We need a walking plush puppy for a toy importer that sells through supermarket chains. It's for children of three and up, on a kitchen floor. It should walk and wag its tail, then stop and bark with a nod, and go on like that by itself, with an on/off switch and nothing else to set. They plan on 200,000 a year and reopen the price every spring, so I want to be at 4.50 dollars ex works, without cells.

It has to fit a shelf tray 200 mm long, 135 mm wide and 150 mm high, with fur, ears and tail, and weigh no more than 230 g with its cells. It runs on 3 V from two AA cells (IEC LR6, up to 14.5 x 50.5 mm) behind a door that needs a tool. I'd like at least 30 mm/s on a hard floor, a bark you can hear across a living room, and the whole routine over within 15 s, or the child walks off. Children will hold the legs or the head while it runs, and lean on its back with 50 N or so. None of that may break it or make it hot, and fluff mustn't get into the works. It must pass EN 71-1 and EN 62115, and eyes, nose and anything else small must stay on under a pull of 90 N.

We have our own moulding hall, sewing room and assembly lines. Around us are the usual toy-trade suppliers: die casters, painters, wire and spring shops, stampers, turned parts, blow moulders, circuit boards, sound modules, fabric cutters and packaging.

The designer's answer:

## What a child does to it

Three cases size the works.

- **Held legs:** the drive must give way before a tooth or a link does.
- **Held head:** the motor may stall, but it mustn't cook inside the plush.
- **A lean of 50 N:** over the shoulders one front paw may take it all, while the other is lifted.

The brief gives no sideways load on a paw. I take 30 N as a working figure.

## One motor for three acts

| Choice | Taken | Alternative | Why it loses |
|---|---|---|---|
| Source of the acts | one motor and a mechanical changeover | a second motor for the head | 24 g more on an estimated 209 g makes 233 g, over the limit; it also needs a timer |
| Voice | bellows squeezed by the nod | sound chip and loudspeaker | the head must nod anyway, so the air comes almost free; a chip costs more and must be told when to bark |
| Motor | lengthways, with a crown gear | crosswise | can, boss, pinion and tags take 25.1 + 1.6 + 5 + 3 = 34.7 mm, and two walls make 36.7, which leaves only 1.4 mm a side to the links; lengthways the gearbox is 24 mm wide |
| Drive of the rear legs | steel link, 1.5 x 3.2 mm | the same link in ABS | it would buckle at about 3 N, and a held leg can load it with 22 N |

The price decides the voice, and it counts against a second motor too.

## Gearing and the changeover

A flat 130 motor turns at 2,900 rpm. Pairs of 10:26, 10:36 and 10:42 teeth, module 0.5, make 39.3:1, so the crankshaft turns at 74 rpm.

Two gears of 41 and 42 teeth share one long pinion. They creep past each other by 1/41 of a turn per turn. With three ramps the cycle takes 41/3 = 13.7 turns, or 11.1 s. The ramps push the 42-tooth gear 4 mm along the shaft. In the first 1 mm its dogs let go of the crankshaft, and the legs stop. At the end its cam reaches 1.7 mm under the neck lever, and the head nods twice a turn. The spring pushes the 42-tooth gear from an E-clip, and the clutch hub's flange backs both gears, so its thrust stays in the shaft.

The ramps fall gently as well as climb. Both gears are locked to one pinion, so a steep flank would wedge the teeth.

## Torque at the crankshaft

- **Available:** 0.59 mN m x 39.3 x 0.7 = 16 mN m in steady running. At stall it is about 79, with fuse and cells in series.
- **Walking:** an estimated 12 mN m, 20 at the peak of a stride.
- **Barking:** the bellows' 2.5 N becomes 2.5 x 37.5 / 14 = 6.7 N at the cam. I estimate 13 mN m on average and 46 for a moment as the cam enters.
- **Overload:** the dogs have 23° flanks. With grease they slip at about 4.1 N x 3.55 mm / tan(23° − 6°) = 48 mN m; I allow for 45 to 65. That lies over the walking peak and under stall.
- **Shaft:** 65 mN m in its 2.1 mm square gives 34 MPa of shear.

## Legs, tail and voice

Cranks of 3 mm throw stand 180° apart. Each front leg hangs on its crank pin and slides over a pivot 14 mm lower, so it swings 12° each way and its paw rises and falls by 6 mm. A link takes the same pin to an arm of 15 mm on the rear leg. It buckles at π² x 200,000 x 0.9 / 81.5² = 267 N. Each crank is a cup that runs in a ring of the gearbox, which takes a push on a paw.

The left rear leg moves the tail through a rod and an arm of 4.8 mm. That gives about 23° each way, less with play taken up. The tail's stem is a close-coiled spring, so it yields to a pull.

The nod of 9° squeezes the bellows by 6 mm and drives about 2 cm³ of air through a reed.

## Keeping fluff out and the skin on

The gearbox is closed by the battery box below, with shells round it. A liner shuts the head's filling away from the neck. The belly panel's hem is glued and clamped to the battery box, and slack pleats at neck and tail let both move in a closed skin.

## Materials and processes

| Pieces | Material | Process | What it asks of the shape |
|---|---|---|---|
| Gearbox halves, legs, head shells, battery box, door, tail cap | ABS | injection moulding | walls near 1 mm, draft, cored holes |
| Body shells | PP | injection moulding | 0.85 mm walls |
| Motor pinion, middle and ramp gears, hub, cranks, lever, tail crank | acetal | injection moulding | gates off the teeth |
| Crown gear, shift gear, lock washers | PA6 | injection moulding | as above |
| Eyes, nose | ABS | injection moulding | slides for the barbed posts |
| Bellows | LDPE | blow moulding | open neck, folds with 0.8 mm flats |
| Crankshaft | steel C10C | cold heading | squared ends, rolled groove |
| Axles, tail rod, tail staff | stainless 304 | cut or bent wire | chamfered ends |
| Side links | galvanised DX51D | stamping | flat |
| Contacts | steel DC01, nickel plated | stamping | bent tags |
| Springs | spring steel | coiling | none |
| Slider | brass C260 | stamping | one curve |
| Switch board | FR4 | circuit board | through holes |
| Skin, linings, collar | fabric | cutting; the skin is sewn | flat patterns |

At 200,000 a year moulds pay for themselves, and they build bearings, pivots and screw bosses into the housings. Most gear pairs run acetal on nylon. The ramp gear is acetal on an acetal pinion, and relies on grease.

Motor, switch, plug and socket, reed, fuse, capacitor, E-clip, flat washers, filling and screws are bought.

## Supply and leads

The cells lie side by side, low in the belly, which offsets the head over the front legs. Red goes from plus to the switch board, through a resettable fuse (not drawn) and the slide switch, to a two-pole socket. The motor's plug is held in the gearbox with 0.15 mm of float, so it mates as the battery box goes in. Leads are AWG 26; the motor's two run through closed eyes under the gears.

The fuse holds 0.2 A and trips by 0.4; a stalled motor draws about 0.45. Just under the trip the winding makes 0.4² x 5.7 Ω = 0.9 W, and a window in the gearbox lets that out into the body shells.

## Assembly and service

1. Press the axles into the right gearbox half; lay in motor, changeover, gears, lever and tail drive; grease and close.
2. Fit belly panel and battery box, then cranks, legs and links.
3. Close the body shells and test the bare drive.
4. Put on coat, sleeves and collar, then close the head shells round the bellows. Stuff and cover head and tail, and put in the cells.

Cells change with one captive screw. The skin is sewn shut, so the drive isn't repairable.

## Check against the brief

- **Tray 200 x 135 x 150 mm:** met, 180 x 119 x 135 mm over the fur.
- **230 g:** not shown yet. An estimate of about 209 g leaves only 9%, so a sewn sample must be weighed. My own budget was 185 g.
- **Two AA cells, 3 V:** met. The largest cell leaves 54.3 − 50.5 = 3.8 mm for its spring, and two take 29 of the bay's 30.6 mm of width.
- **Door that needs a tool:** met, by a screw in front and a hook at the rear.
- **30 mm/s:** to be tested. Front paws sweep 16 mm, twice a turn, which gives 39 mm/s before slip. Rear paws sweep 19.2 mm, so some slip is built in.
- **Routine within 15 s:** met with fresh cells, 11.1 s. Tired cells must keep the motor above 2,150 rpm, which takes about 2.4 V; a run-down test must show for how long they do.
- **On/off switch only:** met, one slide switch.
- **Bark across a room:** to be tested.
- **Held legs or head:** missed for a leg pulled sideways, front or rear, as shown below; the rest is to be tested. Legs slip the clutch; a held head relies on the fuse, which tired cells may not trip; the motor then stays at 0.9 W or less, and how warm that makes motor and fur must be measured.
- **50 N on the back:** to be tested. Ribs in the shells pass it to the gearbox. A front paw that takes it all stands 9 mm outside its leg's plate, and bends it with 50 x 9 = 450 N mm; the stronger leg must be worked out for that too.
- **Fluff kept out:** to be tested, above all at the motor's open window, which needs a gauze if fluff gets that far.
- **90 N pull:** to be tested. An eye's 3 mm post sees 13 MPa, but its barb about 33 MPa under the washer's fingers. The slider's thin end bars may bend, and must be made thicker than 0.6 mm until they hold the pull.
- **EN 71-1 and EN 62115:** to be tested.
- **4.50 dollars:** not costed. One motor, no controller, an air-driven bark and moulded bearings serve it, but a priced parts list has to come before the moulds.

Two weak spots must go. The front leg is thin beside its slot, and reaches 40 MPa, about where ABS yields, at about 15 N sideways, half of my 30 N. Just above and below the slot it would also yield before 30 N, so before release for moulds the whole leg, from eye to paw, must hold 30 N with a quarter of its strength in hand, even if that costs a wider body shell. The rear leg is thin at the foot of its web: 30 N x 20.6 mm on a section modulus of 8.3 mm³ makes 74 MPa at the rib's edge, so it yields at about 16 N. It needs deeper ribs there, and must hold 30 N with the same reserve from hub to paw. The model below doesn't have these changes yet: it still has the thin front leg and the thin rear one.

Two more weak spots stay open:
- The two creeping gears load each other through their pinion with an estimated 45 mN m, and 126 for a moment as the cam enters. Stress and wear of the teeth must be worked out for that, and the teeth widened if they fail.
- With all play taken up, the spur meshes keep a contact ratio of only 1.1. It must stay above 1 with moulding tolerances, or the axles must move closer.

design.py (build123d, millimetres) builds the pieces and their assembly, and ends with product, the parts list, where each made piece names the folder of its shop programs. Its other words: bodies: what moves as one, the first standing still; joins: how the copies of a body hold; joints: a tree, each at 0 in the pose drawn; holds_by: the pair that keeps a setting, or hand, or load; flexible: thin and springy; stops: copies that meet at the end of a range; loops: pins that close a linkage; couples: gears, screws, belts and cables; followers: pushed along until they touch; springs: their two ends; cables: drawn only; order: each copy with the way it comes from, and how far; show: about six seconds of the product at work; along: threaded on before the wire is fixed; pushed: stays until it is moved on; slings: cloth or cord fast to two bodies; bends: pressed aside as the other moves; yearly: how many are made in a year; spec: the ratings, loads, sizes and flows of such a product; drives: what moves each axis; balances: it walks, flies, swims or balances. Part 1 of 3:

FILE: design.py
"""Walking plush puppy. One motor walks it and wags its tail; a changeover then stops the legs, and it nods and barks.

x is the dog's left, y runs to its tail, z is up. Pairs of numbers are (y, z) unless they say otherwise.
"""
import bisect
import functools
import itertools
import math

from build123d import *


# ---- Mouldings in general
WALL = 1
DRAFT, PIN_DRAFT = 0.7, 0.55
PLAY, RUN, LEAD_IN = 0.15, 0.08, 0.5  # end play of what turns; play of a bore on its steel shaft; chamfer of a bore's mouth
PILOT, CLEAR, WELL, BOSS = 1.8, 2.5, 5, 5.8  # 2.2 tapping screws: mouths of pilot and clearance hole, room for the head, boss
SPIGOT, SPIGOT_L = 3.8, 1.2
SCREW_D, SCREW_HEAD = 2.2, (4.2, 1.8)

# ---- Gear train, module 0.5: 10:26, 10:36 and 10:42 make 39.3:1, and 74 rpm of 2,900. Teeth, ramps and bearings are greased
# With all play taken up, the spur meshes keep a contact ratio of 1.1
MODULE, PRESSURE, PROFILE_SHIFT, BACKLASH = 0.5, 20, 0.3, 0.07
PINION_TEETH, CROWN_TEETH, MIDDLE_TEETH, SHIFT_TEETH, RAMP_TEETH = 10, 26, 36, 42, 41
FACE, PINION_ADDENDUM = 2.4, 0.92
CRANK = (0, 55)
MIDDLE_WAY, CROWN_WAY = -15, -10  # slope of the line from one axle to the next
AXLE_D, AXLE_L, AXLE_CHAMFER, AXLE_GRIP, AXLE_SEATS = 2, 30, 0.3, 2.8, (1.98, 2.06)  # pressed lightly into the right half; the left one slips over
CROWN_TIP_X, CROWN_DISC_X, CROWN_PINION_X, MIDDLE_WHEEL_X = 2.1, 3.2, 4.4, 6
CROWN_RING, CROWN_BACKLASH, CROWN_PLAY = (6.3, 7.3), 0.12, 0.07  # radii of its teeth; end play each way
LONG_PINION, CROWN_PINION_L, MOTOR_PINION_L, MOTOR_PINION_BORE = 9.7, 4.5, 5, 1.94
CROWN_HUB_X, GEAR_HUB_D, MIDDLE_WAIST_D = 1, 4.4, 6.4
MIDDLE_LAND, LONG_PINION_FULL = (-7.5, 5.5), 0.04  # x of the straight part of its bore; how much fuller the drafted teeth are at their foot

# ---- Motor: flat 130 can, slow winding
MOTOR_D, MOTOR_FLATS, MOTOR_L = 20.4, 15.4, 25.1
MOTOR_BOSS, MOTOR_BOSS_L, MOTOR_SHAFT, MOTOR_SHAFT_L = 6.15, 1.6, 2, 11.8
MOTOR_TAG_X, MOTOR_TAG_L, MOTOR_REAR_BOSS_L, MOTOR_SET_BACK = 7.6, 3, 2.1, 15.8

# ---- Changeover and overload clutch on the crankshaft
SHAFT_D, SHAFT_SQUARE, SHAFT_END = 3, 2.1, 16.2
SHIFT, RAMPS = 4, 3  # the dogs let go in the first 1 of the shift, the cam meets the lever at 1.5, and ends 1.7 under it
RAMP_RING, RAMP_FOOT, RAMP_TOP, RAMP_SUNK = (6.3, 8.4), (-40, 40), (8, 12), 1.4  # radii, then degrees; the ramps stand in a groove, and fall gently too, or the spring would wedge the teeth
NOSE_RING, NOSE_FOOT, NOSE_TOP, NOSE_AT = (6.55, 8.15), (-9, 9), (-4, 4), -48
DOG_RING, DOG_FOOT, DOG_TOP, DOG_H = (2.6, 4.5), (-24, 24), (-16.5, 16.5), 1.1
HUB_L, HUB_FLANGE, HUB_PROUD, RIM_R, WEB, GEAR_GAP = 4.1, (5.25, 0.9), 0.2, 8.6, 1.1, 0.3  # the flange's radius and thickness
CAM_BASE, CAM_LOBE, CAM_W, CAM_LEAD_IN, CAM_END_X, GATE_STUB = 3.8, 6, 2.15, 0.8, 1, 0.05
SHIFT_SPRING = dict(wire=0.45, outer=5.2, active_coils=6, free_length=15.4)  # 4.1 N walking, 6.6 N barking
WASHER = (3.2, 7, 0.5)  # ISO 7089, M3: keeps the spring's wire from scoring the shift gear
CLIP = (2.5, 6, 0.4)  # E-clip to GB 896: groove, outside, thickness. It keeps the spring's thrust in the shaft, off the gearbox's walls

# ---- Gearbox
BOX_IN, BOX_BEARING_X = 11, 12.8
GEARBOX = [(-7, 20), (82, 20), (95, 33), (95, 58), (93, 60), (27, 60), (19, 68), (2, 68), (-3, 73), (-11, 73), (-14, 70), (-14, 44)]
GEARBOX_SCREWS = [(-5.2, 35.5), (14, 64.5), (83.5, 56.5)]
SHELL_SCREWS, SHELL_BOSS_X = [(38, 55.5), (66, 55.5)], 19
MAST_Y, MAST_TOP, MAST_X, MAST_WALL, SHOULDER = (9, 15), 112.5, 5, 1.3, (10, 80.5)  # x and z of the shoulders on which the head lands
AXLE_BOSS, CRANK_BOSS, SHELL_BOSS, DECK_BOSS = 4.6, 7, 5, (4.8, 7)  # diameters; width and height
CRADLES, WIRE_WAY = (42, 59), (2, 1.1, 3.1)  # y of the motor's cradles; half width of the eyes for its leads, and their heights over the bay
MOTOR_WINDOW = (45, 57, 42.5, 56)  # lets the motor's heat out: from and to in y, then in z
MOTOR_PLAY, POST_RIB, SHELF = 0.25, (1.4, 4.5), 1.3  # at each end of the can; thickness and height of the pivots' ribs; thickness of the tail's shelves

# ---- Legs and links: 3 of throw swings each leg 12 degrees each way
THROW, PIN_D, PIN_BORE, PIN_SHOULDER, LEG_EYE = 3, 4.4, 4.6, 6.6, 9
CRANK_D, CRANK_FLAT, CRANK_WALL, CRANK_RING_PLAY = 11, 0.4, 1.2, 0.2  # a ring of the gearbox bears the crank when a paw is pushed
HIP_POST, HIP_D = 7.4, 10.2  # the rear leg's hub runs on the whole length of its stepped post
FRONT_PIVOT, REAR_PIVOT, LINK_ARM, ROD_ARM = (0, 41), (79, 50), 15, 10
LEG_X, LEG_PLATE, LEG_DEPTH, LEG_WALL, LEG_TOP_Z, LEG_ROUND, SOLE_Z = 17.4, 2.2, 20, 1, 19, 4, 3.4
FRONT_PAW = dict(shank=(-4.5, 6), toe=-12, heel=12)  # the paws fill the backing of their sleeves, and are glued to it at sole and sides
REAR_PAW = dict(shank=(-1.5, 8), toe=-9, heel=14.5)
LEG_RIB, FRONT_RIB_Y, FRONT_RIB_Z = (1.4, 3.2), 5.2, 7.5  # thickness and height; outer face and top
REAR_SHANK, REAR_RIB_Y, REAR_RIB_H, REAR_WEB = (0.5, 9.5), 6.1, 2.6, (2.6, 26)  # the inner web's thickness, and how far down it runs
LINK_T, LINK_W, LINK_EYE = 1.5, 3.2, 9.2  # it buckles at 270 N, which is 83 N at a rear paw

# ---- Tail drive
TAIL_Y, TAIL_ARM, TAIL_LEAN = 89, 4.8, 50
ROD_D, ROD_BEND, ROD_HOOK, WIRE_CHAMFER = 1.2, 1.5, 4.6, 0.25
ROD_END_X, HOOK_PLAY = 19, 0.1  # the rod ends in the leg's eye, short of the side link; play of its hook across the crank's slot
STAFF_D, STAFF_FOOT_Z, STAFF_KNEE_Z, STAFF_BEND, STAFF_TIP = 2.5, 35.5, 80, 4, 8
BLADE, BLADE_L, BLADE_FLARE = (4.9, 1), 3.6, 3  # the staff's foot is hammered flat
TAIL_CRANK_Z, TAIL_ARM_Z, TAIL_HUB_D, TAIL_JOURNAL_Z = (34.4, 39), (36.2, 38.4), 7.2, 32.5
TAIL_SPRING, TAIL_SPRING_L = dict(wire=0.7, outer=3.82, active_coils=23), 18  # 0.08 tight on staff and cap: a pull draws its coils tighter
TAIL_GRIP, TAIL_CAP_D, TAIL_CAP_STEM = 6, 7, 5

# ---- Neck lever, bellows and head shells
NECK, NOD = (-7, 69), 10.5  # to the stop; the cam gives 9
LEVER_T, LEVER_HUB, LEVER_HUB_D, LEVER_TIP_Z, LEVER_HEAD = 2.2, 6.5, 5.4, 50.5, 7
LEVER_W, LEVER_RIB, LEVER_ARM_X = (4, 8.2), (2.8, 4), 3  # width at the tip and at the hub; the lower arm lies left of the middle
HEAD_SCREWS, CROWN_SCREW, HEAD_WELL_X = [(-12, 88.5), (-2, 88.5)], (-3, 124), 8
RETURN_Z, RETURN_CRADLE, RETURN_SPRING = 77, 1.5, dict(wire=0.4, outer=4.6, active_coils=7, free_length=14.5)
SKULL, SKULL_R, SKULL_X, SKULL_ROUND = (-3, 105), 23, 26, 17
SNOUT, SNOUT_R, SNOUT_X = [(-26, 90), (-12, 100)], 10, 9
HEAD_THROAT = [(-16, 76), (15.3, 76), (15.3, 99), (3, 92), (-16, 89)]  # opening for lever and mast; its rear edge stops a push forward
VOICE_SLOTS, HEAD_FOOT_Y = (88, 92), (10.5, 14.5)  # z of the slots; where the feet of the head land
BELLOWS_Z, BELLOWS_L, BELLOWS_D, BELLOWS_ROOT_D, FOLDS, FOLD_LAND, BELLOWS_WALL = 106.5, 20, 24, 17, 5, 0.8, 0.25  # 6 of stroke takes 2.5 N
BELLOWS_NECK_D, BELLOWS_BORE, BELLOWS_NECK_L, BELLOWS_SEAT = 12.7, 11.7, 7, 9  # the blow pin sizes the neck's bore, which stretches over the reed; half the seat's height
REED_D, REED_L, REED_BORE, REED_WALL = 12, 7, 3, 0.8

# ---- Body shells
SHELL_WALL, SHELL_GAP = 0.85, 0.5  # room round a screw's head
SHELL_NECK = [(-14.5, 55), (24, 55), (24, 80), (-22, 80), (-22, 57)]  # opening for the top of the gearbox
SHELL_Y, SHELL_Z, SHELL_X, SHELL_CORNERS, SHELL_ROUND, SHELL_STRETCH = (-20, 98), (32, 67), 25.2, (20, 11), 8, 1.6
BLISTER_D, BLISTER_X, BLISTER_ROUND = 19, (15, 25), 4.5  # gives the link's eye and its screw room as the crank goes over the top
SKIRT_X, SKIRT_LIP = 21.5, 17  # between the legs a skirt runs down to a lip, which presses the belly's hem on the battery box

# ---- Battery box for two IEC LR6 (AA) cells, and the switch
DECK_Z, DECK_T, DECK_Y, DECK_X, FLANGE_Y, FLANGE_X = 21.2, 1, (-12.2, 88.8), 16.4, (22, 61), 22
BAY_Y, BAY_X, BAY_H = (14, 69.5), 15.3, 15
CELL_D, CELL_L, CELL_X, CELL_DROP = 14.3, 50.3, 7.6, 7.6  # the cells' axes lie so far under the roof of the bay
DECK_SCREW_X, DECK_SCREW_Y, DOOR_SCREW_Y = 9.4, (0, 77), 9.8
DOOR_T, DOOR_LAP, DOOR_HOOK_Y, DOOR_HOOK_PLAY, DOOR_SLIDE, DOOR_EAR, DOOR_TAB = 1.5, 0.6, 75, 0.2, 2, 7.4, 12
RETAINER = (4, 0.5)  # the washer that keeps the door's screw captive
DOOR_RIB, DOOR_GRIP, DOOR_BOSS = (1.2, 44, 1.8), (14, 1, 0.4), (4.8, 5.4)
CONTACT_T, CONTACT_W, CONTACT_H, CONTACT_TAG = 0.4, 9, 14, (3, 2)  # a tag's width, and the length that is bent over
CONTACT_LUG, LUG_ROOT, LUG_SLOT = (2, 0.45), 2.65, 0.6  # a lug backs the end coil of a spring: width and straight length
CELL_SPRING = dict(wire=0.5, outer=5.6, active_coils=3, free_length=7)
SWITCH, SWITCH_LEVER, SWITCH_TRAVEL, SWITCH_PITCH, SWITCH_HOLE = (8.5, 3.7, 3.5), (2, 1.5, 4), 2, 2.5, 0.9
BOARD, BOARD_PADS, LEAD_HOLE, LEAD_D = (13.6, 13, 1.2), (5.1, 3.7), 0.7, 1  # x and y of the pads for the cells' leads
SOCKET, SOCKET_Y, SOCKET_PITCH, SOCKET_HOLE = (5.9, 4.5, 6), 4.25, 2, 0.75  # JST PH, two poles, with its pins in line with the pads
PLUG, PLUG_FLANGE, PLUG_TOP, PLUG_KEY = (4.7, 3.3, 6.8), (5.8, 4.5, 0.9), 8, 1.2  # mated, its top stands so high over the board

# ---- Plush. Each form is a blend of eggs: centre x, y, z, half sizes along x, y, z, and fullness (2 is an ellipsoid)
# The forms are the tips of the pile. Its 10 mm fibres lie to a depth of 5, and the flat patterns are cut for the backing beneath them.
# It is pressed flat by the collar, crushed to 3.4 under the paws, and clipped inside the legs and round eyes and nose.
# A flat piece is cut to the line of the tips, which gives it its seam allowance.
CLOTH, LINING, PILE, BLEND = 0.8, 0.5, 5, 2.7
ALLOWANCE, SLEEVE_SLACK, HEM = 5, 4, 0.6  # of the seams; spare length of a sleeve, for the stride; the belly's hem as it is clamped
TRUNK = [(0, 38, 27, 23, 51, 14, 3.4), (0, -1, 46, 33, 27, 23, 2.7), (0, 51, 47, 32, 54, 26, 3), (0, 88, 58, 24, 16, 13, 2.6), (0, 90, 72, 11, 12, 16, 2.2)]
FRONT_LEG = [(22, 3, 40, 18, 21, 20, 2.2), (28, 2, 20, 15, 18, 20, 2.4), (28, -1, 7, 15, 15, 11, 2.5)]
REAR_LEG = [(19, 80, 42, 17, 22, 23, 2.1), (28, 82, 19, 15, 18, 21, 2.4), (29, 83, 6, 16, 19, 11, 2.5)]
HULL = [(0, 40, 44, 26.5, 61, 24, 5)]  # holds the body shells; low on the flanks they keep the backing out, and the pile lies flatter
STRIDE, SHIN = 7, 15  # how far the paws stand before or behind the knees, and how far below
BACK_Z, CROTCH_X = 79, 16.5
BELLY_X, BELLY_WINDOW, LEG_HOLES = 25, (7.2, -6.7, 80), [(-20, 10.5), (72.4, 110)]  # half widths, and from and to in y
THROAT = [(0, 0, -2, 28, 27, 19, 2.6), (0, 0, 16, 28, 28, 16, 3)]  # about the collar's centre
NECK_R, NECK_RIM, NECK_STEP = 26.5, 4.9, 4  # the head's seam lies so far over the collar's centre; the coat narrows by a step toward it, and runs on up into the head
HEAD = [(0, -3, 104, 37, 33, 31, 2.7), (0, -2, 77, 34, 31, 19, 2.5), (0, -33, 81, 24, 18, 18, 2.2)]
HEAD_SEAM, JOWL = 10, (30, 35)  # the seam of face and nape lies behind the collar's centre; radius and slope of the head at the collar
EAR = [(1, 1, 12, 14, 18, 22, 2.1), (5, 0, -8, 13, 19, 23, 2.4)]
EAR_AT, EAR_LEAN = (38, 0, 85), 14
TAIL = [(0, 0, -1, 10, 10, 12, 2), (0, 9, 10, 9, 10, 7, 2), (0, 21, 18, 15, 15, 15, 2.1)]
NECK_GUSSET, TAIL_GUSSET, TAIL_GUSSET_Y = (23, 30), (3, 11.3), 89.8  # radii of the rings that make a slack pleat at neck and tail
LINER_AT, LINER_TILT, FILL_FROM = (-16, 87.5), 26, 6  # the liner shuts in the head's fill; the tail's begins so high over its seam

# ---- Eyes, nose and collar
EYE_AT, EYE_WAY, EYE_SIZE, EYE_RIM = (18, -31, 93), (0.4, -1, 0.2), (10, 4.4), 0.8
NOSE_TIP, NOSE_WAY, NOSTRIL, NOSTRIL_D = (0, -50, 85), (0, -1, 0.3), (2.7, -0.5, 4), 2
NOSE_OUTLINE = [(0, -5), (1.7, -5.5), (3.7, -4.4), (4.4, -2.4), (6.5, 1), (4.8, 4.3), (0, 5.5)]
NOSE_RISE = [(0, 1), (2, 0.96), (3.8, 0.82), (5.2, 0.56), (5.9, 0.22)]  # height, and share of the outline
NOSE_CREASES, NOSE_CREASE = [((0, -1.6), (0, -6)), ((2.7, -0.5), (5.4, -3)), ((-2.7, -0.5), (-5.4, -3))], (0.7, 0.6)  # between its lobes, and from the nostrils; width and depth
NOSE_CORE = (7, 2.4)  # diameter and depth of the hollow behind it
SPIKE_D, SPIKE_Y = 1.4, (-4, -4, 4.4)  # a spike on the back of each eye and of the nose enters the cloth and keeps it from turning
SEAT_R = 11  # the fur is trimmed flat round eyes and nose
POST_D, POST_L, POST_BARB, POST_GRIP = 3, 9, 0.45, 0.6  # safety posts, for a pull of 90 N; their washers squeeze the cloth to the grip
LOCK_WASHER, LOCK_L, LOCK_MOUTH, LOCK_WALL, LOCK_SLIT = (9, 1), 5.2, 4.6, 0.8, 1  # flange, then the slit cone behind it
COLLAR_AT, COLLAR_TILT, COLLAR_R, COLLAR_W, COLLAR_T, COLLAR_SLACK, COLLAR_GAP = (-1, 66), 18, 27.5, 6.5, 0.5, 1.2, 0.4
SLIDER, SLIDER_CORNER, SLIDER_RIM, SLIDER_BAR, SLIDER_T, SLIDER_R = (18, 9.6), 3.4, 1.1, 5.5, 0.6, 12


def polar(centre, r, angle):
    return centre[0] + r * math.cos(math.radians(angle)), centre[1] + r * math.sin(math.radians(angle))


def hanging(pivot, arm, swing):
    """The point of a leg that lies arm below its pivot, when the leg is swung back by swing."""
    return polar(pivot, arm, swing - 90)


def bearing(a, b):
    return math.degrees(math.atan2(b[1] - a[1], b[0] - a[0]))


def meshed(angle, teeth, way, mate_teeth):
    """Where the mate of a gear stands, if it lies in direction way from it."""
    return way + 180 + (180 - (angle - way) * teeth) / mate_teeth


# ---- Places that follow from the sizes
BOX_OUT, GEAR_X = BOX_IN + WALL, BOX_IN - PLAY
MIDDLE = polar(CRANK, MODULE * (PINION_TEETH + SHIFT_TEETH) / 2, MIDDLE_WAY)
CROWN = polar(MIDDLE, MODULE * (PINION_TEETH + MIDDLE_TEETH) / 2, CROWN_WAY)
MOTOR_Y, MOTOR_Z = CROWN[0] + MOTOR_SET_BACK, CROWN[1]
RAMP_X = HUB_PROUD - GEAR_X
SHIFT_X, AXLE_BORE = RAMP_X + FACE + GEAR_GAP, AXLE_D + RUN
DECK_TOP, BAY_TOP = DECK_Z + DECK_T, DECK_Z + BAY_H + DECK_T
BOARD_Z, BELLY_Z, CELL_Z = DECK_TOP + SWITCH[2], DECK_TOP, DECK_Z + BAY_H - CELL_DROP
PAD_Z = BOARD_Z + BOARD[2]
CRANK_X, LINK_X = BOX_BEARING_X + PLAY, LEG_X + LEG_PLATE + PLAY
PIVOT_END_X, PIN_END_X = LEG_X + LEG_PLATE + 0.25, LINK_X + LINK_T + 0.25
LINK_L = math.dist(CRANK, hanging(REAR_PIVOT, LINK_ARM, 0))
ROD_Z, ROD_L = REAR_PIVOT[1] - ROD_ARM, TAIL_Y - REAR_PIVOT[0]
ROD_PATH = [(ROD_END_X, 0, 0), (TAIL_ARM, 0, 0), (TAIL_ARM, ROD_L, 0), (TAIL_ARM, ROD_L, -ROD_HOOK)]
STAFF_PATH = [(0, 0, STAFF_FOOT_Z), (0, 0, STAFF_KNEE_Z), (0, *polar((0, STAFF_KNEE_Z), STAFF_TIP, 90 - TAIL_LEAN))]
STAFF_ROUND_Z = STAFF_FOOT_Z + BLADE_L + BLADE_FLARE
LEVER_TIP = (CRANK[0] - CAM_BASE - LEVER_W[0], LEVER_TIP_Z)
HEAD_FOOT = [polar(NECK, math.dist(NECK, (y, SHOULDER[1])), bearing(NECK, (y, SHOULDER[1])) + NOD) for y in HEAD_FOOT_Y]
SEAT_Y = MAST_Y[0] - BELLOWS_L
CONTACT_Y = (BAY_Y[0] + 0.2 + CONTACT_T, BAY_Y[1] - 0.2 - CONTACT_T)  # faces of the contacts
SHIFT_SPRING_X, CLIP_X = CAM_END_X + WASHER[2], GEAR_X - CLIP[2]
SHIFT_SPRING_L, RETURN_SPRING_L = CLIP_X - SHIFT_SPRING_X, MAST_Y[0] - CRANK[0] + CAM_BASE
TERMINAL_TAGS, BRIDGE_TAGS = (0,), (-CELL_X, CELL_X)
CELL_SPRING_L = CONTACT_Y[1] - CONTACT_Y[0] - CELL_L

PIN = {s: (CRANK[0] - s * THROW, CRANK[1]) for s in (1, -1)}
FRONT_SWING = {s: bearing(PIN[s], FRONT_PIVOT) + 90 for s in PIN}
FRONT_REACH = math.dist(PIN[1], FRONT_PIVOT)
SPAN = {s: math.dist(REAR_PIVOT, PIN[s]) for s in PIN}
REAR_SWING = {s: bearing(REAR_PIVOT, PIN[s]) + math.degrees(math.acos((SPAN[s] ** 2 + LINK_ARM ** 2 - LINK_L ** 2) / (2 * SPAN[s] * LINK_ARM))) - 270 for s in PIN}
POST = {s: hanging(REAR_PIVOT, LINK_ARM, REAR_SWING[s]) for s in PIN}
ROD_EYE = hanging(REAR_PIVOT, ROD_ARM, REAR_SWING[1])
WAG = bearing((0, TAIL_Y), (TAIL_ARM, ROD_EYE[0] + ROD_L))
HUB_TURN = -(DOG_FOOT[1] + DOG_TOP[1])  # the hub's dogs lie just ahead of the shift gear's
MIDDLE_TURN = meshed(0, SHIFT_TEETH, MIDDLE_WAY, PINION_TEETH)
CROWN_TURN = meshed(MIDDLE_TURN, MIDDLE_TEETH, CROWN_WAY, PINION_TEETH)
RAMP_MESH = meshed(MIDDLE_TURN, PINION_TEETH, MIDDLE_WAY + 180, RAMP_TEETH)
RAMP_TURN = RAMP_MESH + round((-NOSE_AT - RAMP_MESH) * RAMP_TEETH / 360) * 360 / RAMP_TEETH
MOTOR_TURN = (CROWN_TURN * CROWN_TEETH + 180) / PINION_TEETH

TAIL_PLACE = Location((0, TAIL_Y, 0), (0, 0, WAG))
STEM_PLACE = TAIL_PLACE * Location((0, 0, STAFF_KNEE_Z), (-TAIL_LEAN, 0, 0)) * Pos(0, 0, STAFF_TIP - TAIL_GRIP + 0.2)

UP = (Align.CENTER, Align.CENTER, Align.MIN)
DOWN = (Align.CENTER, Align.CENTER, Align.MAX)


# ---- Drafted features along x, the way in which the side pieces leave their moulds
def across(x, at=(0, 0), turn=0, way=1):
    """A place on an axis across the dog: its z points to the left (way 1) or the right (way -1)."""
    return Location(Plane((x, *at), x_dir=(0, *polar((0, 0), 1, turn)), z_dir=(way, 0, 0)))


def peg(at, d, x0, x1, draft=DRAFT):
    """A boss or hole, d across at x0, that narrows toward x1."""
    plane, length = Plane(across(x0, at, way=math.copysign(1, x1 - x0))), abs(x1 - x0)
    if not draft:
        return Solid.make_cylinder(d / 2, length, plane)
    return Solid.make_cone(d / 2, d / 2 - length * math.tan(math.radians(draft)), length, plane)


def prism(corners, x0, x1, draft=DRAFT, inset=0):
    """A wall or room with these corners (counter-clockwise) at x0, that narrows toward x1."""
    def outline(x, by):
        points = []
        for a, b, c in zip(corners[-1:] + corners[:-1], corners, corners[1:] + corners[:1]):
            m, n = (Vector(0, p[1] - q[1], q[0] - p[0]).normalized() for p, q in ((a, b), (b, c)))
            points.append(Vector(x, *b) + (m + n) * (by / (1 + m.dot(n))))
        return Wire.make_polygon(points)
    return Solid.make_loft([outline(x0, inset), outline(x1, inset + abs(x1 - x0) * math.tan(math.radians(draft)))], ruled=True)


def rib(y0, y1, z0, z1, x0, x1, draft=DRAFT):
    return prism([(y0, z0), (y1, z0), (y1, z1), (y0, z1)], x0, x1, draft)


def screw_hole(at, d, x0, x1):
    return peg(at, d, x0, x1, PIN_DRAFT)


def mouth(at, d, x, way, lead_in=LEAD_IN):
    """The lead-in of a bore that begins at x and runs to the left (way 1) or the right (way -1)."""
    return Solid.make_cone(d / 2 + lead_in, d / 2 - 0.1, lead_in + 0.1, Plane(across(x, at, way=way)))


def rod(start, way, d, length):
    return Solid.make_cylinder(d / 2, length, Plane(start, z_dir=way))


def cut(*solids):
    for solid in solids:
        add(solid, mode=Mode.SUBTRACT)


# ---- Gears
def gear_face(teeth, shift, z, inset=0):
    """An involute wheel with a tooth on +x."""
    pitch, angle = MODULE * teeth / 2, math.radians(PRESSURE)
    base, root, tip = pitch * math.cos(angle), *(pitch + MODULE * (shift + rise) - inset for rise in (-1.25, PINION_ADDENDUM if teeth == PINION_TEETH else 1))
    thick = MODULE * (math.pi / 2 + 2 * shift * math.tan(angle)) - BACKLASH - 2 * inset / math.cos(angle)

    def half(r):
        roll = math.acos(min(base / r, 1))
        return math.degrees(thick / (2 * pitch) + math.tan(angle) - angle - math.tan(roll) + roll)

    def at(r, a):
        return Vector(*polar((0, 0), r, a), z)

    low = max(root, base)
    radii, edges = (low, (low + tip) / 2, tip), []
    for k in range(teeth):
        a = 360 * k / teeth
        edges += [Edge.make_three_point_arc(*(at(r, a + s * half(r)) for r in radii)) for s in (-1, 1)]
        edges.append(Edge.make_line(at(tip, a - half(tip)), at(tip, a + half(tip))))
        gap = [(root, a + half(low)), (root, a + 360 / teeth - half(low))]
        edges.append(Edge.make_line(*(at(*p) for p in gap)))
        if root < base:
            edges += [Edge.make_line(at(root, b), at(base, b)) for _, b in gap]
    return Face(Wire(edges))


def wheel(teeth, shift, z, width):
    return Solid.extrude(gear_face(teeth, shift, z), (0, 0, width))


def lugs(ring, foot, top, z0, z1):
    """Ramps, noses or dogs on the face of a wheel: foot and top are the angles that each spans at z0 and z1."""
    def span(angles, z):
        near, far = ring[0] / 2, ring[1] * 1.4
        return Wire.make_polygon([(*polar((0, 0), r, a), z) for r, a in ((near, angles[0]), (far, angles[0]), (far, angles[1]), (near, angles[1]))])
    base, height = Plane((0, 0, z0), z_dir=(0, 0, z1 - z0)).offset(-0.5), abs(z1 - z0) + 1
    lean = height * math.tan(math.radians(PIN_DRAFT)) * (height > 3)
    band = Solid.make_cone(ring[1], ring[1] - lean, height, base) - Solid.make_cone(ring[0], ring[0] + lean, height, base) if lean else (
        Solid.make_cylinder(ring[1], height, base) - Solid.make_cylinder(ring[0], height, base))
    lug = Solid.make_loft([span(foot, z0), span(top, z1)], ruled=True) & band
    return [lug.rotate(Axis.Z, 360 * k / RAMPS) for k in range(RAMPS)]


def bore(d, z0, z1, lead_in=0.3):
    """A through hole about z with a lead-in at each end."""
    r = d / 2
    profile = [(0, z0), (r + lead_in, z0), (r, z0 + lead_in), (r, z1 - lead_in), (r + lead_in, z1), (0, z1)]
    return Solid.revolve(Face(Wire.make_polygon([(x, 0, z) for x, z in profile])), 360, Axis.Z)


def make_motor_pinion():
    with BuildPart() as pinion:
        add(wheel(PINION_TEETH, PROFILE_SHIFT, 0, MOTOR_PINION_L))
        cut(bore(MOTOR_PINION_BORE, 0, MOTOR_PINION_L, 0.2))  # pressed on the knurl of the motor's shaft
    return pinion.part


def crown_tooth(radius):
    """A crown tooth's section at this radius: the rack that rolls with the motor's pinion there."""
    pitch, rolling, angle = MODULE * PINION_TEETH / 2, radius * PINION_TEETH / CROWN_TEETH, math.radians(PRESSURE)
    flank = math.acos(pitch * math.cos(angle) / rolling)
    thick = MODULE * (math.pi / 2 + 2 * PROFILE_SHIFT * math.tan(angle)) - BACKLASH
    half = rolling * (math.pi / PINION_TEETH - thick / (2 * pitch) - math.tan(angle) + angle + math.tan(flank) - flank) - CROWN_BACKLASH / 2
    return Wire.make_polygon([(radius, s * (half + (z - rolling) * math.tan(flank)), z) for s, z in ((-1, CROWN_DISC_X), (-1, CROWN_TIP_X), (1, CROWN_TIP_X), (1, CROWN_DISC_X))])


def make_crown_gear():
    end = BOX_IN - CROWN_PLAY
    with BuildPart() as gear:
        with Locations((0, 0, CROWN_DISC_X)):
            Cylinder(CROWN_RING[1] + 0.15, CROWN_PINION_X - CROWN_DISC_X, align=UP)
        with PolarLocations(0, CROWN_TEETH):
            add(Solid.make_loft([crown_tooth(r) for r in (CROWN_RING[0], sum(CROWN_RING) / 2, CROWN_RING[1])], ruled=True))
        add(wheel(PINION_TEETH, PROFILE_SHIFT, CROWN_PINION_X, CROWN_PINION_L))
        with Locations((0, 0, CROWN_DISC_X)):
            Cylinder(GEAR_HUB_D / 2, CROWN_DISC_X - CROWN_HUB_X, align=DOWN)  # hubs
        with Locations((0, 0, CROWN_PINION_X + CROWN_PINION_L)):
            Cylinder(GEAR_HUB_D / 2 - 0.25, end - CROWN_PINION_X - CROWN_PINION_L, align=UP)
        cut(bore(AXLE_BORE, CROWN_HUB_X, end, 0.2))
    return gear.part


def make_middle_gear():
    """Its long pinion drives the ramp gear, and the shift gear wherever that stands."""
    lean = LONG_PINION * math.tan(math.radians(PIN_DRAFT))
    with BuildPart() as gear:
        loft([gear_face(PINION_TEETH, PROFILE_SHIFT, z - GEAR_X, inset - LONG_PINION_FULL) for z, inset in ((0, lean), (LONG_PINION, 0))], ruled=True)
        with Locations((0, 0, LONG_PINION - GEAR_X)):
            Cone(MIDDLE_WAIST_D / 2, MIDDLE_WAIST_D / 2 + 0.1, MIDDLE_WHEEL_X + GEAR_X - LONG_PINION, align=UP)
        add(wheel(MIDDLE_TEETH, -PROFILE_SHIFT, MIDDLE_WHEEL_X, FACE))
        with Locations((0, 0, MIDDLE_WHEEL_X + FACE)):
            Cone(GEAR_HUB_D / 2 + 0.1, GEAR_HUB_D / 2, GEAR_X - MIDDLE_WHEEL_X - FACE, align=UP)
        cut(bore(AXLE_BORE, -GEAR_X, GEAR_X))
        for land, end in zip(MIDDLE_LAND, (-GEAR_X, GEAR_X)):
            cut(Solid.make_cone(AXLE_BORE / 2, AXLE_BORE / 2 + 0.06, abs(end - land), Plane((0, 0, land), z_dir=(0, 0, end))))
    return gear.part


def make_ramp_gear():
    """One tooth fewer than the shift gear on the same centres: its ramps creep under that gear's noses once in 14 turns."""
    floor = FACE - RAMP_SUNK
    with BuildPart() as gear:
        add(wheel(RAMP_TEETH, PROFILE_SHIFT, 0, FACE))
        with BuildSketch(Plane.XY.offset(floor)):
            Circle(RAMP_RING[1] - 0.05)
            Circle(RAMP_RING[0] + 0.05, mode=Mode.SUBTRACT)
        extrude(amount=RAMP_SUNK, mode=Mode.SUBTRACT)
        add(lugs(RAMP_RING, RAMP_FOOT, RAMP_TOP, floor, floor + SHIFT))
        Cylinder(HUB_FLANGE[0] + 0.1, HUB_FLANGE[1] - HUB_PROUD, align=UP, mode=Mode.SUBTRACT)
        cut(bore(2 * DOG_RING[1] + 0.18, HUB_FLANGE[1] - HUB_PROUD, FACE, 0.1))  # runs on the clutch hub, and bears on its flange
    return gear.part


def make_shift_gear():
    """At rest its dogs drive the clutch hub. Pushed over by the ramps, it lets go and its cam runs under the neck lever."""
    cam_z, end_z = FACE + WEB, CAM_END_X - GATE_STUB - SHIFT_X
    with BuildPart() as gear:
        add(wheel(SHIFT_TEETH, -PROFILE_SHIFT, 0, FACE))
        Cylinder(RIM_R, FACE, align=UP, mode=Mode.SUBTRACT)
        with Locations((0, 0, FACE)):
            Cylinder(RIM_R + 0.9, WEB, align=UP)
        add(lugs(NOSE_RING, NOSE_FOOT, NOSE_TOP, FACE, -GEAR_GAP - RAMP_SUNK))
        add(lugs(DOG_RING, DOG_FOOT, DOG_TOP, FACE, FACE - DOG_H))
        with BuildSketch(Plane.XY.offset(cam_z)):
            Ellipse(CAM_LOBE, CAM_BASE)
        extrude(amount=CAM_W)
        with BuildSketch(Plane.XY.offset(cam_z + CAM_W)):
            Ellipse(CAM_LOBE, CAM_BASE)
        with BuildSketch(Plane.XY.offset(cam_z + CAM_W + CAM_LEAD_IN)):
            Circle(CAM_BASE)
        loft(ruled=True)
        with Locations((0, 0, cam_z + CAM_W + CAM_LEAD_IN)):
            Cylinder(CAM_BASE, end_z - cam_z - CAM_W - CAM_LEAD_IN, align=UP)
        chamfer(gear.edges().group_by(Axis.Z)[-1], 0.2)
        cut(bore(SHAFT_D + 0.1, FACE, end_z))
    return gear.part


def make_clutch_hub():
    """The greased 23 degree flanks of its dogs ride out at 45 to 65 mN m when the legs are held, with the cam still 0.5 clear of the lever."""
    with BuildPart() as hub:
        Cylinder(HUB_FLANGE[0], HUB_FLANGE[1], align=UP)
        Cylinder(DOG_RING[1], HUB_L, align=UP)
        add([dog.rotate(Axis.Z, HUB_TURN) for dog in lugs(DOG_RING, DOG_FOOT, DOG_TOP, HUB_L, HUB_L + DOG_H)])
        cut(bore(SHAFT_D - 0.06, 0, HUB_L))  # pressed on the crankshaft's knurl
    return hub.part


def make_crankshaft():
    with BuildPart() as shaft:
        Cylinder(SHAFT_D / 2, 2 * CRANK_X)
        Box(SHAFT_SQUARE, SHAFT_SQUARE, 2 * SHAFT_END)  # the squares set the cranks 180 degrees apart
        with BuildSketch(Plane.XY.offset(GEAR_X)):
            Circle(SHAFT_D)
            Circle(CLIP[0] / 2, mode=Mode.SUBTRACT)
        extrude(amount=-CLIP[2] - 0.04, mode=Mode.SUBTRACT)
    return shaft.part


def make_axle():
    with BuildPart() as axle:
        Cylinder(AXLE_D / 2, AXLE_L)
        chamfer(axle.edges().filter_by(GeomType.CIRCLE), AXLE_CHAMFER)
    return axle.part


def make_crank():
    """A cup with its pin on the closed face; a bridge in it carries the square and the screw."""
    height, lean = LEG_X - PLAY - CRANK_X, 0.05
    with BuildPart() as crank:
        with BuildSketch(Plane.XY.offset(height)):
            Circle(CRANK_D / 2)
            split(bisect_by=Plane.YZ.offset(CRANK_FLAT - CRANK_D / 2))
        extrude(amount=-height, taper=DRAFT)
        with BuildSketch() as hollow:
            Circle(CRANK_D / 2 - CRANK_WALL - lean)
            SlotCenterPoint((THROW, 0), (0, 0), SHAFT_SQUARE + 2 * CRANK_WALL + 0.4, mode=Mode.SUBTRACT)
        extrude(hollow.sketch, amount=height - CRANK_WALL - 0.2, mode=Mode.SUBTRACT)
        with Locations((THROW, 0, height)):
            Cylinder(PIN_D / 2, PIN_END_X - CRANK_X - height, align=UP)
        chamfer(crank.edges().group_by(Axis.Z)[-1], 0.3)
        with Locations((THROW, 0, 0)):
            Cylinder(PILOT / 2, PIN_END_X - CRANK_X, align=UP, mode=Mode.SUBTRACT)
        with BuildSketch():
            Rectangle(SHAFT_SQUARE + 0.56, SHAFT_SQUARE + 0.56)
        extrude(amount=LEAD_IN, taper=45, mode=Mode.SUBTRACT)  # lead-in
        Box(SHAFT_SQUARE - 0.04, SHAFT_SQUARE - 0.04, SHAFT_END - CRANK_X + 0.1, align=UP, mode=Mode.SUBTRACT)
    return crank.part


def coil(spring, length):
    with BuildPart() as tube:
        Cylinder(spring["outer"] / 2, length, align=UP)
        Cylinder(spring["outer"] / 2 - spring["wire"], length, align=UP, mode=Mode.SUBTRACT)
    return tube.part


def make_shift_spring():
    return coil(SHIFT_SPRING, SHIFT_SPRING_L)


def make_return_spring():
    return coil(RETURN_SPRING, RETURN_SPRING_L)


def make_cell_spring():
    return coil(CELL_SPRING, CELL_SPRING_L)


def make_tail_spring():
    return coil(TAIL_SPRING, TAIL_SPRING_L)


# ---- Gearbox
def gearbox_notches():
    """What passes through the roof between the halves: the neck lever and the tail staff."""
    return [rib(NECK[0] - 6, NECK[0] + 6.5, NECK[1] - 2, NECK[1] + 6, 0, LEVER_RIB[1] + 0.6), rod((0, TAIL_Y, TAIL_JOURNAL_Z - 1), (0, 0, 1), STAFF_D + 0.2, 31)]


def plug_holder(wall_x):
    """Grips the motor's plug by its flange, with 0.15 of float, so that the socket finds it as the battery box goes in."""
    top, (reach, depth, flange) = PAD_Z + PLUG_TOP, (PLUG_FLANGE[0] / 2 + PLAY, PLUG_FLANGE[1] / 2 + PLAY, PLUG_FLANGE[2])
    holder = rib(SOCKET_Y - depth - WALL - 0.1, SOCKET_Y + depth + WALL + 0.1, PAD_Z + SOCKET[2] - 0.05, top + WALL + 0.25, wall_x, 0, PIN_DRAFT)
    holder -= rib(SOCKET_Y - depth, SOCKET_Y + depth, top - flange - 0.05, top + 0.05, 0, reach, 0)
    return holder - rib(SOCKET_Y - PLUG[1] / 2 - PLAY, SOCKET_Y + PLUG[1] / 2 + PLAY, PAD_Z, top + 3, 0, PLUG[0] / 2 + PLAY, 0)


@functools.cache
def gearbox_half():
    """A tray that is open toward the other half, and below, where the battery box closes it."""
    wall_x, roof_z = BOX_IN + 0.1, GEARBOX[4][1] - WALL / 2
    lean = BOX_IN * math.tan(math.radians(DRAFT))
    with BuildPart() as half:
        add(prism(GEARBOX, 0, BOX_OUT))
        cut(prism(GEARBOX, 0, BOX_IN, inset=WALL))
        for y in (MOTOR_Y - WALL - MOTOR_PLAY, *CRADLES, MOTOR_Y + MOTOR_L + MOTOR_PLAY):  # front stop, cradles and rear stop of the motor
            add(rib(y - 0.15, y + WALL + 0.15, BAY_TOP - 1, roof_z, wall_x, 0))
        can = rod((0, MOTOR_Y, MOTOR_Z), (0, 1, 0), MOTOR_D + 0.1, MOTOR_L)
        cut(can & rib(MOTOR_Y - 1, MOTOR_Y + MOTOR_L + 1, MOTOR_Z - MOTOR_FLATS / 2 - 0.1, MOTOR_Z + MOTOR_FLATS / 2 + 0.1, 0, BOX_IN))
        cut(rod((0, MOTOR_Y, MOTOR_Z), (0, -1, 0), MOTOR_BOSS + 0.1, 2))
        cut(rib(MOTOR_Y + MOTOR_L - 1, MOTOR_Y + MOTOR_L + 3, MOTOR_Z - 4, MOTOR_Z + 4, 0, BOX_IN))
        add(rib(CROWN[0] - 0.7, CROWN[0] + 0.7, BAY_TOP - 1, BAY_TOP + WIRE_WAY[2] + 1.4, wall_x, 0))  # keeps the leads down, under the gears
        cut(rib(CROWN[0] - 2, MOTOR_Y + MOTOR_L + 3, BAY_TOP + WIRE_WAY[1], BAY_TOP + WIRE_WAY[2], 0, WIRE_WAY[0]))
        for z in (TAIL_CRANK_Z[0] - SHELF, STAFF_ROUND_Z):  # shelves that shut in the tail's crank and the blade of its staff
            add(rib(TAIL_Y - 4, GEARBOX[2][0] - WALL / 2, z - 0.05, z + SHELF - 0.05, wall_x, 0))
        for y in DECK_SCREW_Y:
            add(rib(y - DECK_BOSS[0] / 2, y + DECK_BOSS[0] / 2, DECK_TOP - 1, DECK_TOP + DECK_BOSS[1], wall_x, DECK_SCREW_X - DECK_BOSS[0] / 2))
        add(rib(-1, 1, BOARD_Z + BOARD[2] + 0.05, DECK_TOP + DECK_BOSS[1] - 0.3, DECK_SCREW_X - 2, BOARD[0] / 2 - 1.5))  # holds the switch board down
        add(plug_holder(wall_x))
        cut(rib(-20, 100, 10, DECK_TOP + HEM + lean / 2, 0, BOX_OUT), rib(BAY_Y[0] - 1.6, BAY_Y[1] + 1.6, 10, BAY_TOP + lean, 0, BOX_OUT))
        for y in DECK_SCREW_Y:
            cut(rod((DECK_SCREW_X, y, DECK_Z), (0, 0, 1), PILOT, DECK_BOSS[1] + 0.2))

        add(peg(NECK, LEVER_HUB_D, wall_x, LEVER_HUB + 0.1))
        add(rib(NECK[0] - LEVER_HUB_D / 2 + 0.2, NECK[0] + LEVER_HUB_D / 2 - 0.2, NECK[1], GEARBOX[8][1] - WALL / 2, wall_x, LEVER_HUB + 0.1))  # ties that boss to the roof
        for at in GEARBOX_SCREWS:
            add(peg(at, BOSS + 0.2, wall_x, 0))
        way = bearing(REAR_PIVOT, GEARBOX_SCREWS[2])  # a rib behind the rear post ties it to the nearest screw
        ends = (polar(REAR_PIVOT, -HIP_POST, way), polar(GEARBOX_SCREWS[2], -BOSS / 3, way))
        add(prism([polar(ends[k], POST_RIB[0] / 2, way + turn) for k, turn in ((0, -90), (1, -90), (1, 90), (0, 90))], wall_x, 1))
        for at in (MIDDLE, CROWN, NECK):
            add(peg(at, AXLE_BOSS, BOX_OUT, AXLE_L / 2 + 0.2 + WALL))
        add(peg(CRANK, CRANK_BOSS, BOX_OUT, BOX_BEARING_X))
        cut(peg(CRANK, SHAFT_D + RUN, 0, BOX_BEARING_X, 0), mouth(CRANK, SHAFT_D + RUN, BOX_IN, 1, 0.3))
        ring_d = CRANK_D + CRANK_RING_PLAY
        add(peg(CRANK, ring_d + 2 * CRANK_WALL + 0.1, BOX_OUT, LEG_X - 0.2) - peg(CRANK, ring_d, LEG_X - PLAY, BOX_OUT) - mouth(CRANK, ring_d, LEG_X - 0.2, -1, 0.2))
        add(rib(FRONT_PIVOT[0] - POST_RIB[0] / 2, FRONT_PIVOT[0] + POST_RIB[0] / 2, DECK_TOP + 2, CRANK[1] - ring_d / 2 - 0.5, BOX_OUT, BOX_OUT + POST_RIB[1]))
        for at, shoulder in ((FRONT_PIVOT, PIN_SHOULDER), (REAR_PIVOT, HIP_POST)):
            add([peg(at, shoulder, BOX_OUT, LEG_X - PLAY), peg(at, PIN_D, LEG_X - PLAY, PIVOT_END_X, 0)])
            cut(screw_hole(at, PILOT, PIVOT_END_X, BOX_OUT))
        for at in SHELL_SCREWS:
            add(peg(at, SHELL_BOSS, BOX_OUT, SHELL_BOSS_X))
            cut(screw_hole(at, PILOT, SHELL_BOSS_X, BOX_OUT))
        chamfer(half.edges().group_by(Axis.X)[-1].filter_by(lambda e: e.radius > PILOT), 0.3)

        foot_z, (shoulder_x, shoulder_z) = GEARBOX[6][1] - WALL / 2, SHOULDER  # the mast, against which the head squeezes the bellows
        flank = [(0, foot_z), (wall_x + WALL / 2, foot_z), (wall_x + WALL / 2, foot_z + 1), SHOULDER, (MAST_X, shoulder_z + 0.05), (MAST_X, MAST_TOP), (0, MAST_TOP)]
        add(rib(*MAST_Y, foot_z, MAST_TOP, 0, BOX_OUT) & Solid.extrude(Face(Wire.make_polygon([(x, 0, z) for x, z in flank])), (0, 2 * MAST_Y[1], 0)))
        for z0, z1 in ((foot_z + 1.5, shoulder_z - 2), (shoulder_z + 0.2, MAST_TOP - MAST_WALL)):
            cut(rib(MAST_Y[0] + MAST_WALL, MAST_Y[1] - MAST_WALL, z0, z1, BOX_OUT, WALL))
        reach = RETURN_SPRING["outer"] / 2 + 0.15  # half a cradle for the end of the return spring
        cradle = rib(MAST_Y[0] - RETURN_CRADLE, MAST_Y[0] + 0.2, RETURN_Z - reach - WALL, RETURN_Z + reach + WALL, 0, reach + WALL)
        add(cradle - rod((0, MAST_Y[0], RETURN_Z), (0, -1, 0), 2 * reach, 2 * RETURN_CRADLE))
        cut(*gearbox_notches(), rib(*MOTOR_WINDOW, BOX_IN - 1, BOX_OUT))
    return half.part


def axle_seats(d, way):
    """Blind bores for the three axles: a lead-in, a drafted guide, and a straight seat."""
    starts, end = ((MIDDLE, BOX_IN), (CROWN, BOX_IN), (NECK, LEVER_HUB + 0.1)), AXLE_L / 2 + 0.1
    seats = [peg(at, d, way * (end - AXLE_GRIP), x, draft) for at, _ in starts for x, draft in ((way * end, 0), (0, -DRAFT))]
    return seats + [mouth(at, d, way * x, way) for at, x in starts if way > 0 or at != CROWN]


def make_left_gearbox_half():
    with BuildPart() as half:
        add(gearbox_half())
        cut(*axle_seats(AXLE_SEATS[1], 1))
        for at in GEARBOX_SCREWS:
            add(peg(at, SPIGOT, 0, -SPIGOT_L, 0))
            cut(screw_hole(at, PILOT, -SPIGOT_L, BOX_OUT))
        cut(rib(REAR_PIVOT[0] - 3.2, REAR_PIVOT[0] + 3.2, ROD_Z - 1, ROD_Z + 1.3, BOX_IN, BOX_OUT, 0))  # slot for the tail rod
    return half.part


def make_right_gearbox_half():
    with BuildPart() as half:
        add(mirror(gearbox_half(), Plane.YZ, mode=Mode.PRIVATE))
        add(peg(CROWN, GEAR_HUB_D + 0.2, -BOX_IN - 0.1, CROWN_HUB_X - CROWN_PLAY))  # keeps the crown gear at its depth of mesh
        cut(peg(CROWN, AXLE_D + 0.35, CROWN_HUB_X, -BOX_IN - 0.1, PIN_DRAFT), *axle_seats(AXLE_SEATS[0], -1))
        for at in GEARBOX_SCREWS:
            cut(screw_hole(at, CLEAR, 0, -BOX_OUT), peg(at, SPIGOT + 0.1, 0, -SPIGOT_L - 0.2, 0), mouth(at, SPIGOT + 0.1, 0, -1, 0.4))
    return half.part


# ---- Legs, drawn hanging straight, with the pivot at y = z = 0
def paw(pivot_z, shank, toe, heel, inset=0):
    """The hollow lower leg. Its sole is an arc about the pivot."""
    reach, top = pivot_z - SOLE_Z, LEG_TOP_Z - pivot_z
    on_sole = [(y, -math.sqrt(reach ** 2 - y ** 2)) for y in (toe, (toe + heel) / 2, heel)]
    with BuildPart() as cup:
        with BuildSketch(Plane.YZ.offset(LEG_X)) as outline:
            with BuildLine():
                ThreePointArc(*on_sole)
                Polyline(on_sole[2], (shank[1], top), (shank[0], top), on_sole[0])
            make_face()
            fillet(outline.vertices(), LEG_ROUND + 0.6)
            if inset:
                offset(amount=-inset)
        extrude(amount=LEG_DEPTH - inset, dir=(1, 0, 0), taper=DRAFT)
        fillet(cup.faces().sort_by(Axis.X)[-1].edges(), LEG_ROUND - inset)
    return cup.part


def leg_rib(rear_y, z0, z1, height=LEG_RIB[1]):
    """Keeps a leg from splaying when a child leans on the dog."""
    return rib(rear_y - LEG_RIB[0], rear_y, z0, z1, LEG_X + LEG_PLATE, LEG_X + LEG_PLATE + height)


def front_leg():
    """Hangs on the crank pin, and slides on its pivot: the paw lifts as it swings forward."""
    stroke = (FRONT_REACH - (CRANK[1] - FRONT_PIVOT[1]), 2 * THROW + 0.4)
    low = LEG_TOP_Z - FRONT_PIVOT[1]
    with BuildPart() as leg:
        with BuildSketch(Plane.YZ.offset(LEG_X)):
            with Locations((0, FRONT_REACH)):
                Circle(LEG_EYE / 2)
            edge = [(FRONT_RIB_Y, low - 5), (FRONT_RIB_Y, FRONT_RIB_Z), (LEG_EYE / 2, FRONT_REACH)]
            Polygon(*edge, *[(-y, z) for y, z in reversed(edge)], align=None)
            with Locations((0, FRONT_REACH)):
                Circle(PIN_BORE / 2, mode=Mode.SUBTRACT)
            with Locations((0, stroke[0])):
                SlotCenterToCenter(stroke[1], PIN_BORE, rotation=90, mode=Mode.SUBTRACT)
        extrude(amount=LEG_PLATE, dir=(1, 0, 0))
        add([leg_rib(y, low - 5, FRONT_RIB_Z) for y in (FRONT_RIB_Y, LEG_RIB[0] - FRONT_RIB_Y)])
        add(paw(FRONT_PIVOT[1], **FRONT_PAW))
        cut(paw(FRONT_PIVOT[1], **FRONT_PAW, inset=LEG_WALL))
    return leg.part

def rear_leg():
    """The link pulls below its pivot, so it swings against the front leg of its side. Hub and web bear 30 N sideways at the paw."""
    low, (web, web_end) = LEG_TOP_Z - REAR_PIVOT[1], REAR_WEB
    with BuildPart() as leg:
        with BuildSketch(Plane.YZ.offset(LEG_X)):
            Circle(HIP_D / 2)
            Polygon((-HIP_D / 2 + 0.1, 0), (-PIN_D / 2 - 0.6, -LINK_ARM - 2), (REAR_SHANK[0], low + 3), (REAR_SHANK[0], low - 5), (REAR_SHANK[1], low - 5), (REAR_SHANK[1], low + 3),
                    (REAR_RIB_Y + 0.2, 0), polar((0, 0), HIP_D / 2 - 0.1, 45), align=None)
        extrude(amount=LEG_PLATE, dir=(1, 0, 0))
        add(leg_rib(REAR_RIB_Y, low - 5, 0, REAR_RIB_H))
        add(paw(REAR_PIVOT[1], **REAR_PAW))
        cut(paw(REAR_PIVOT[1], **REAR_PAW, inset=LEG_WALL))
        add([peg((0, -LINK_ARM), PIN_D, LEG_X + LEG_PLATE, PIN_END_X, 0), peg((0, -LINK_ARM), PIN_D, LEG_X, CRANK_X), peg((0, -ROD_ARM), PIN_D, LEG_X, CRANK_X)])
        add([peg((0, 0), HIP_D, LEG_X, CRANK_X), rib(-web / 2, web / 2, -LINK_ARM, 0, LEG_X, CRANK_X)])
        with BuildSketch(Plane.YZ.offset(LEG_X)):
            Polygon((-web / 2, -LINK_ARM), (REAR_SHANK[0], -web_end), (REAR_SHANK[0] + web, -web_end), (web / 2, -LINK_ARM), align=None)
        with BuildSketch(Plane.YZ.offset(CRANK_X)):
            Polygon((0.1 - web / 2, -LINK_ARM), (0.2 - web / 2, -LINK_ARM - 1), (web / 2, -LINK_ARM - 1), (web / 2 - 0.1, -LINK_ARM), align=None)
        loft(ruled=True)
        cut(peg((0, 0), HIP_POST + 0.13, CRANK_X, LEG_X), peg((0, 0), PIN_D + 0.15, LEG_X, PIN_END_X, 0), mouth((0, 0), HIP_POST + 0.13, CRANK_X, 1, 0.3))
        cut(*(screw_hole((0, -LINK_ARM), PILOT, x, LEG_X) for x in (CRANK_X, PIN_END_X)))
        cut(peg((0, -ROD_ARM), ROD_D + 0.15, CRANK_X, PIN_END_X, 0), mouth((0, -ROD_ARM), ROD_D + 0.15, CRANK_X, 1, 0.9))
    return leg.part


def make_left_front_leg():
    return front_leg()


def make_right_front_leg():
    return mirror(front_leg(), Plane.YZ)


def make_left_rear_leg():
    return rear_leg()


def make_right_rear_leg():
    return mirror(rear_leg(), Plane.YZ)


def make_side_link():
    with BuildPart() as link:
        with BuildSketch() as outline:
            Rectangle(LINK_L, LINK_W, align=(Align.MIN, Align.CENTER))
            with Locations((0, 0), (LINK_L, 0)):
                Circle(LINK_EYE / 2)
            fillet(outline.vertices().filter_by(lambda v: abs(v.Y) > 1), 3)
            with Locations((0, 0), (LINK_L, 0)):
                Circle(PIN_BORE / 2, mode=Mode.SUBTRACT)
        extrude(amount=LINK_T)
    return link.part


# ---- Tail
def bent_wire(corners, d, radius):
    with BuildPart() as wire:
        with BuildLine() as path:
            FilletPolyline(*corners, radius=radius)
        with BuildSketch(Plane(corners[0], z_dir=Vector(corners[1]) - Vector(corners[0]))):
            Circle(d / 2)
        sweep(path=path.wire())
    return wire.part


def make_tail_rod():
    """From its eye in the left rear leg to its hook in the tail crank."""
    with BuildPart() as wire:
        add(bent_wire(ROD_PATH, ROD_D, ROD_BEND))
        chamfer([face.edge() for face in wire.faces().filter_by(GeomType.PLANE)], WIRE_CHAMFER)
    return wire.part


def make_tail_staff():
    """Its flat foot keys it in the tail crank, and can't pass the shelf above."""
    shank = bent_wire([(0, 0, STAFF_ROUND_Z), *STAFF_PATH[1:]], STAFF_D, STAFF_BEND)
    with BuildPart() as staff:
        with BuildSketch(Plane.XY.offset(STAFF_FOOT_Z)):
            SlotOverall(*BLADE)
        extrude(amount=BLADE_L)
        with BuildSketch(Plane.XY.offset(STAFF_FOOT_Z + BLADE_L)):
            SlotOverall(*BLADE)
        with BuildSketch(Plane.XY.offset(STAFF_ROUND_Z)):
            Circle(STAFF_D / 2)
        loft(ruled=True)
        add(shank)
        chamfer(staff.faces().filter_by(GeomType.PLANE).sort_by(Axis.Z)[-1].edges(), WIRE_CHAMFER)
    return staff.part


def make_tail_crank():
    with BuildPart() as crank:
        with BuildSketch(Plane.XY.offset(TAIL_ARM_Z[0])):
            Circle(TAIL_HUB_D / 2)
            SlotCenterPoint((TAIL_ARM / 2 + 0.3, 0), (0, 0), 4.2)
            with Locations((TAIL_ARM + 0.15, 0)):
                SlotCenterToCenter(0.7, ROD_D + HOOK_PLAY, mode=Mode.SUBTRACT)
        extrude(amount=TAIL_ARM_Z[1] - TAIL_ARM_Z[0])
        for z, end in zip(TAIL_ARM_Z, TAIL_CRANK_Z):
            add(Solid.make_cone(TAIL_HUB_D / 2, TAIL_HUB_D / 2 - 0.05, abs(end - z), Plane((0, 0, z), z_dir=(0, 0, end - z))))
        add(rod((0, 0, TAIL_JOURNAL_Z), (0, 0, 1), STAFF_D, TAIL_CRANK_Z[0] - TAIL_JOURNAL_Z))  # runs in the lower shelf
        with BuildSketch(Plane.XY.offset(STAFF_FOOT_Z)):
            SlotOverall(*(size - 0.04 for size in BLADE))  # pressed on the staff's blade
        extrude(amount=BLADE_L, mode=Mode.SUBTRACT)
    return crank.part


def make_tail_cap():
    """A button that shields the end of the tail spring; its stem is pressed into the coils."""
    r = TAIL_CAP_D / 2
    with BuildPart() as cap:
        with BuildSketch(Plane.XZ):
            with BuildLine():
                Polyline((0, r - 0.5), (0, -TAIL_CAP_STEM), (STAFF_D / 2 - 0.3, -TAIL_CAP_STEM), (STAFF_D / 2, 0.4 - TAIL_CAP_STEM), (STAFF_D / 2, 0), (r, 0))
                TangentArc((0, r - 0.5), (r, 0), tangent=(1, 0))
            make_face()
        revolve(axis=Axis.Z)
    return cap.part


# ---- Neck and head
def make_neck_lever():
    """The cam pushes its lower arm forward; the head, screwed to its top, nods up and squeezes the bellows."""
    back, (front_hole, rear_hole) = CRANK[0] - CAM_BASE, HEAD_SCREWS
    front, knee = back - LEVER_W[1], NECK[1] - LEVER_HUB_D / 2 - 0.3
    with BuildPart() as lever:
        with BuildSketch(Plane.YZ):
            Polygon(LEVER_TIP, (back, LEVER_TIP_Z), (back, NECK[1]), (front, NECK[1]), (front, knee), align=None)
        extrude(amount=LEVER_ARM_X, dir=(1, 0, 0))
        chamfer(lever.edges().filter_by(Axis.Z).group_by(Axis.Y)[-1].sort_by(Axis.X)[0], 0.15)
        with BuildSketch(Plane.YZ.offset(-LEVER_T / 2)):
            Polygon((front, knee), (back, knee), (back, rear_hole[1]), (front, rear_hole[1]), align=None)
            SlotCenterPoint(((front_hole[0] + rear_hole[0]) / 2, rear_hole[1]), rear_hole, LEVER_HEAD)
            with Locations(*HEAD_SCREWS):
                Circle(SPIGOT / 2 + 0.05, mode=Mode.SUBTRACT)
        extrude(amount=LEVER_T, dir=(1, 0, 0))
        for way in (1, -1):
            add(peg(NECK, LEVER_HUB_D, way * LEVER_T / 2, way * LEVER_HUB))
            add(rib(NECK[0] - LEVER_RIB[0] / 2, NECK[0] + LEVER_RIB[0] / 2, NECK[1], rear_hole[1] + 2.5, way * LEVER_T / 2, way * LEVER_RIB[1]))
        add(rod((0, back, RETURN_Z), (0, -1, 0), RETURN_SPRING["outer"] + 0.6, WALL))  # seat of the return spring, and a peg that grips its end coil
        add(rod((0, back, RETURN_Z), (0, 1, 0), RETURN_SPRING["outer"] - 2 * RETURN_SPRING["wire"], 2))
        cut(across(0, NECK) * bore(AXLE_BORE, -LEVER_HUB, LEVER_HUB))
    return lever.part


def skull(inset=0):
    """The left half of skull and snout, or of the room in them."""
    with BuildPart() as cranium:
        add(peg(SKULL, 2 * (SKULL_R - inset), 0, SKULL_X - inset, 2))
        fillet(cranium.edges().group_by(Axis.X)[-1], SKULL_ROUND - inset)
    with BuildPart() as snout:
        with BuildSketch(Plane.YZ):
            SlotCenterPoint(tuple((a + b) / 2 for a, b in zip(*SNOUT)), SNOUT[0], 2 * (SNOUT_R - inset))
        extrude(amount=SNOUT_X - inset, dir=(1, 0, 0), taper=2)
        fillet(snout.faces().sort_by(Axis.X)[-1].edges(), 5 - inset)
    return cranium.part + snout.part


def head_notches():
    """The opening for lever and mast, and two slots that let the bark out."""
    tip = SNOUT[0][0] - SNOUT_R
    return [prism(HEAD_THROAT, 0, MAST_X + 1), *(rib(tip - 1, tip + 3, z - 0.9, z + 0.9, 0, 2.8) for z in VOICE_SLOTS)]
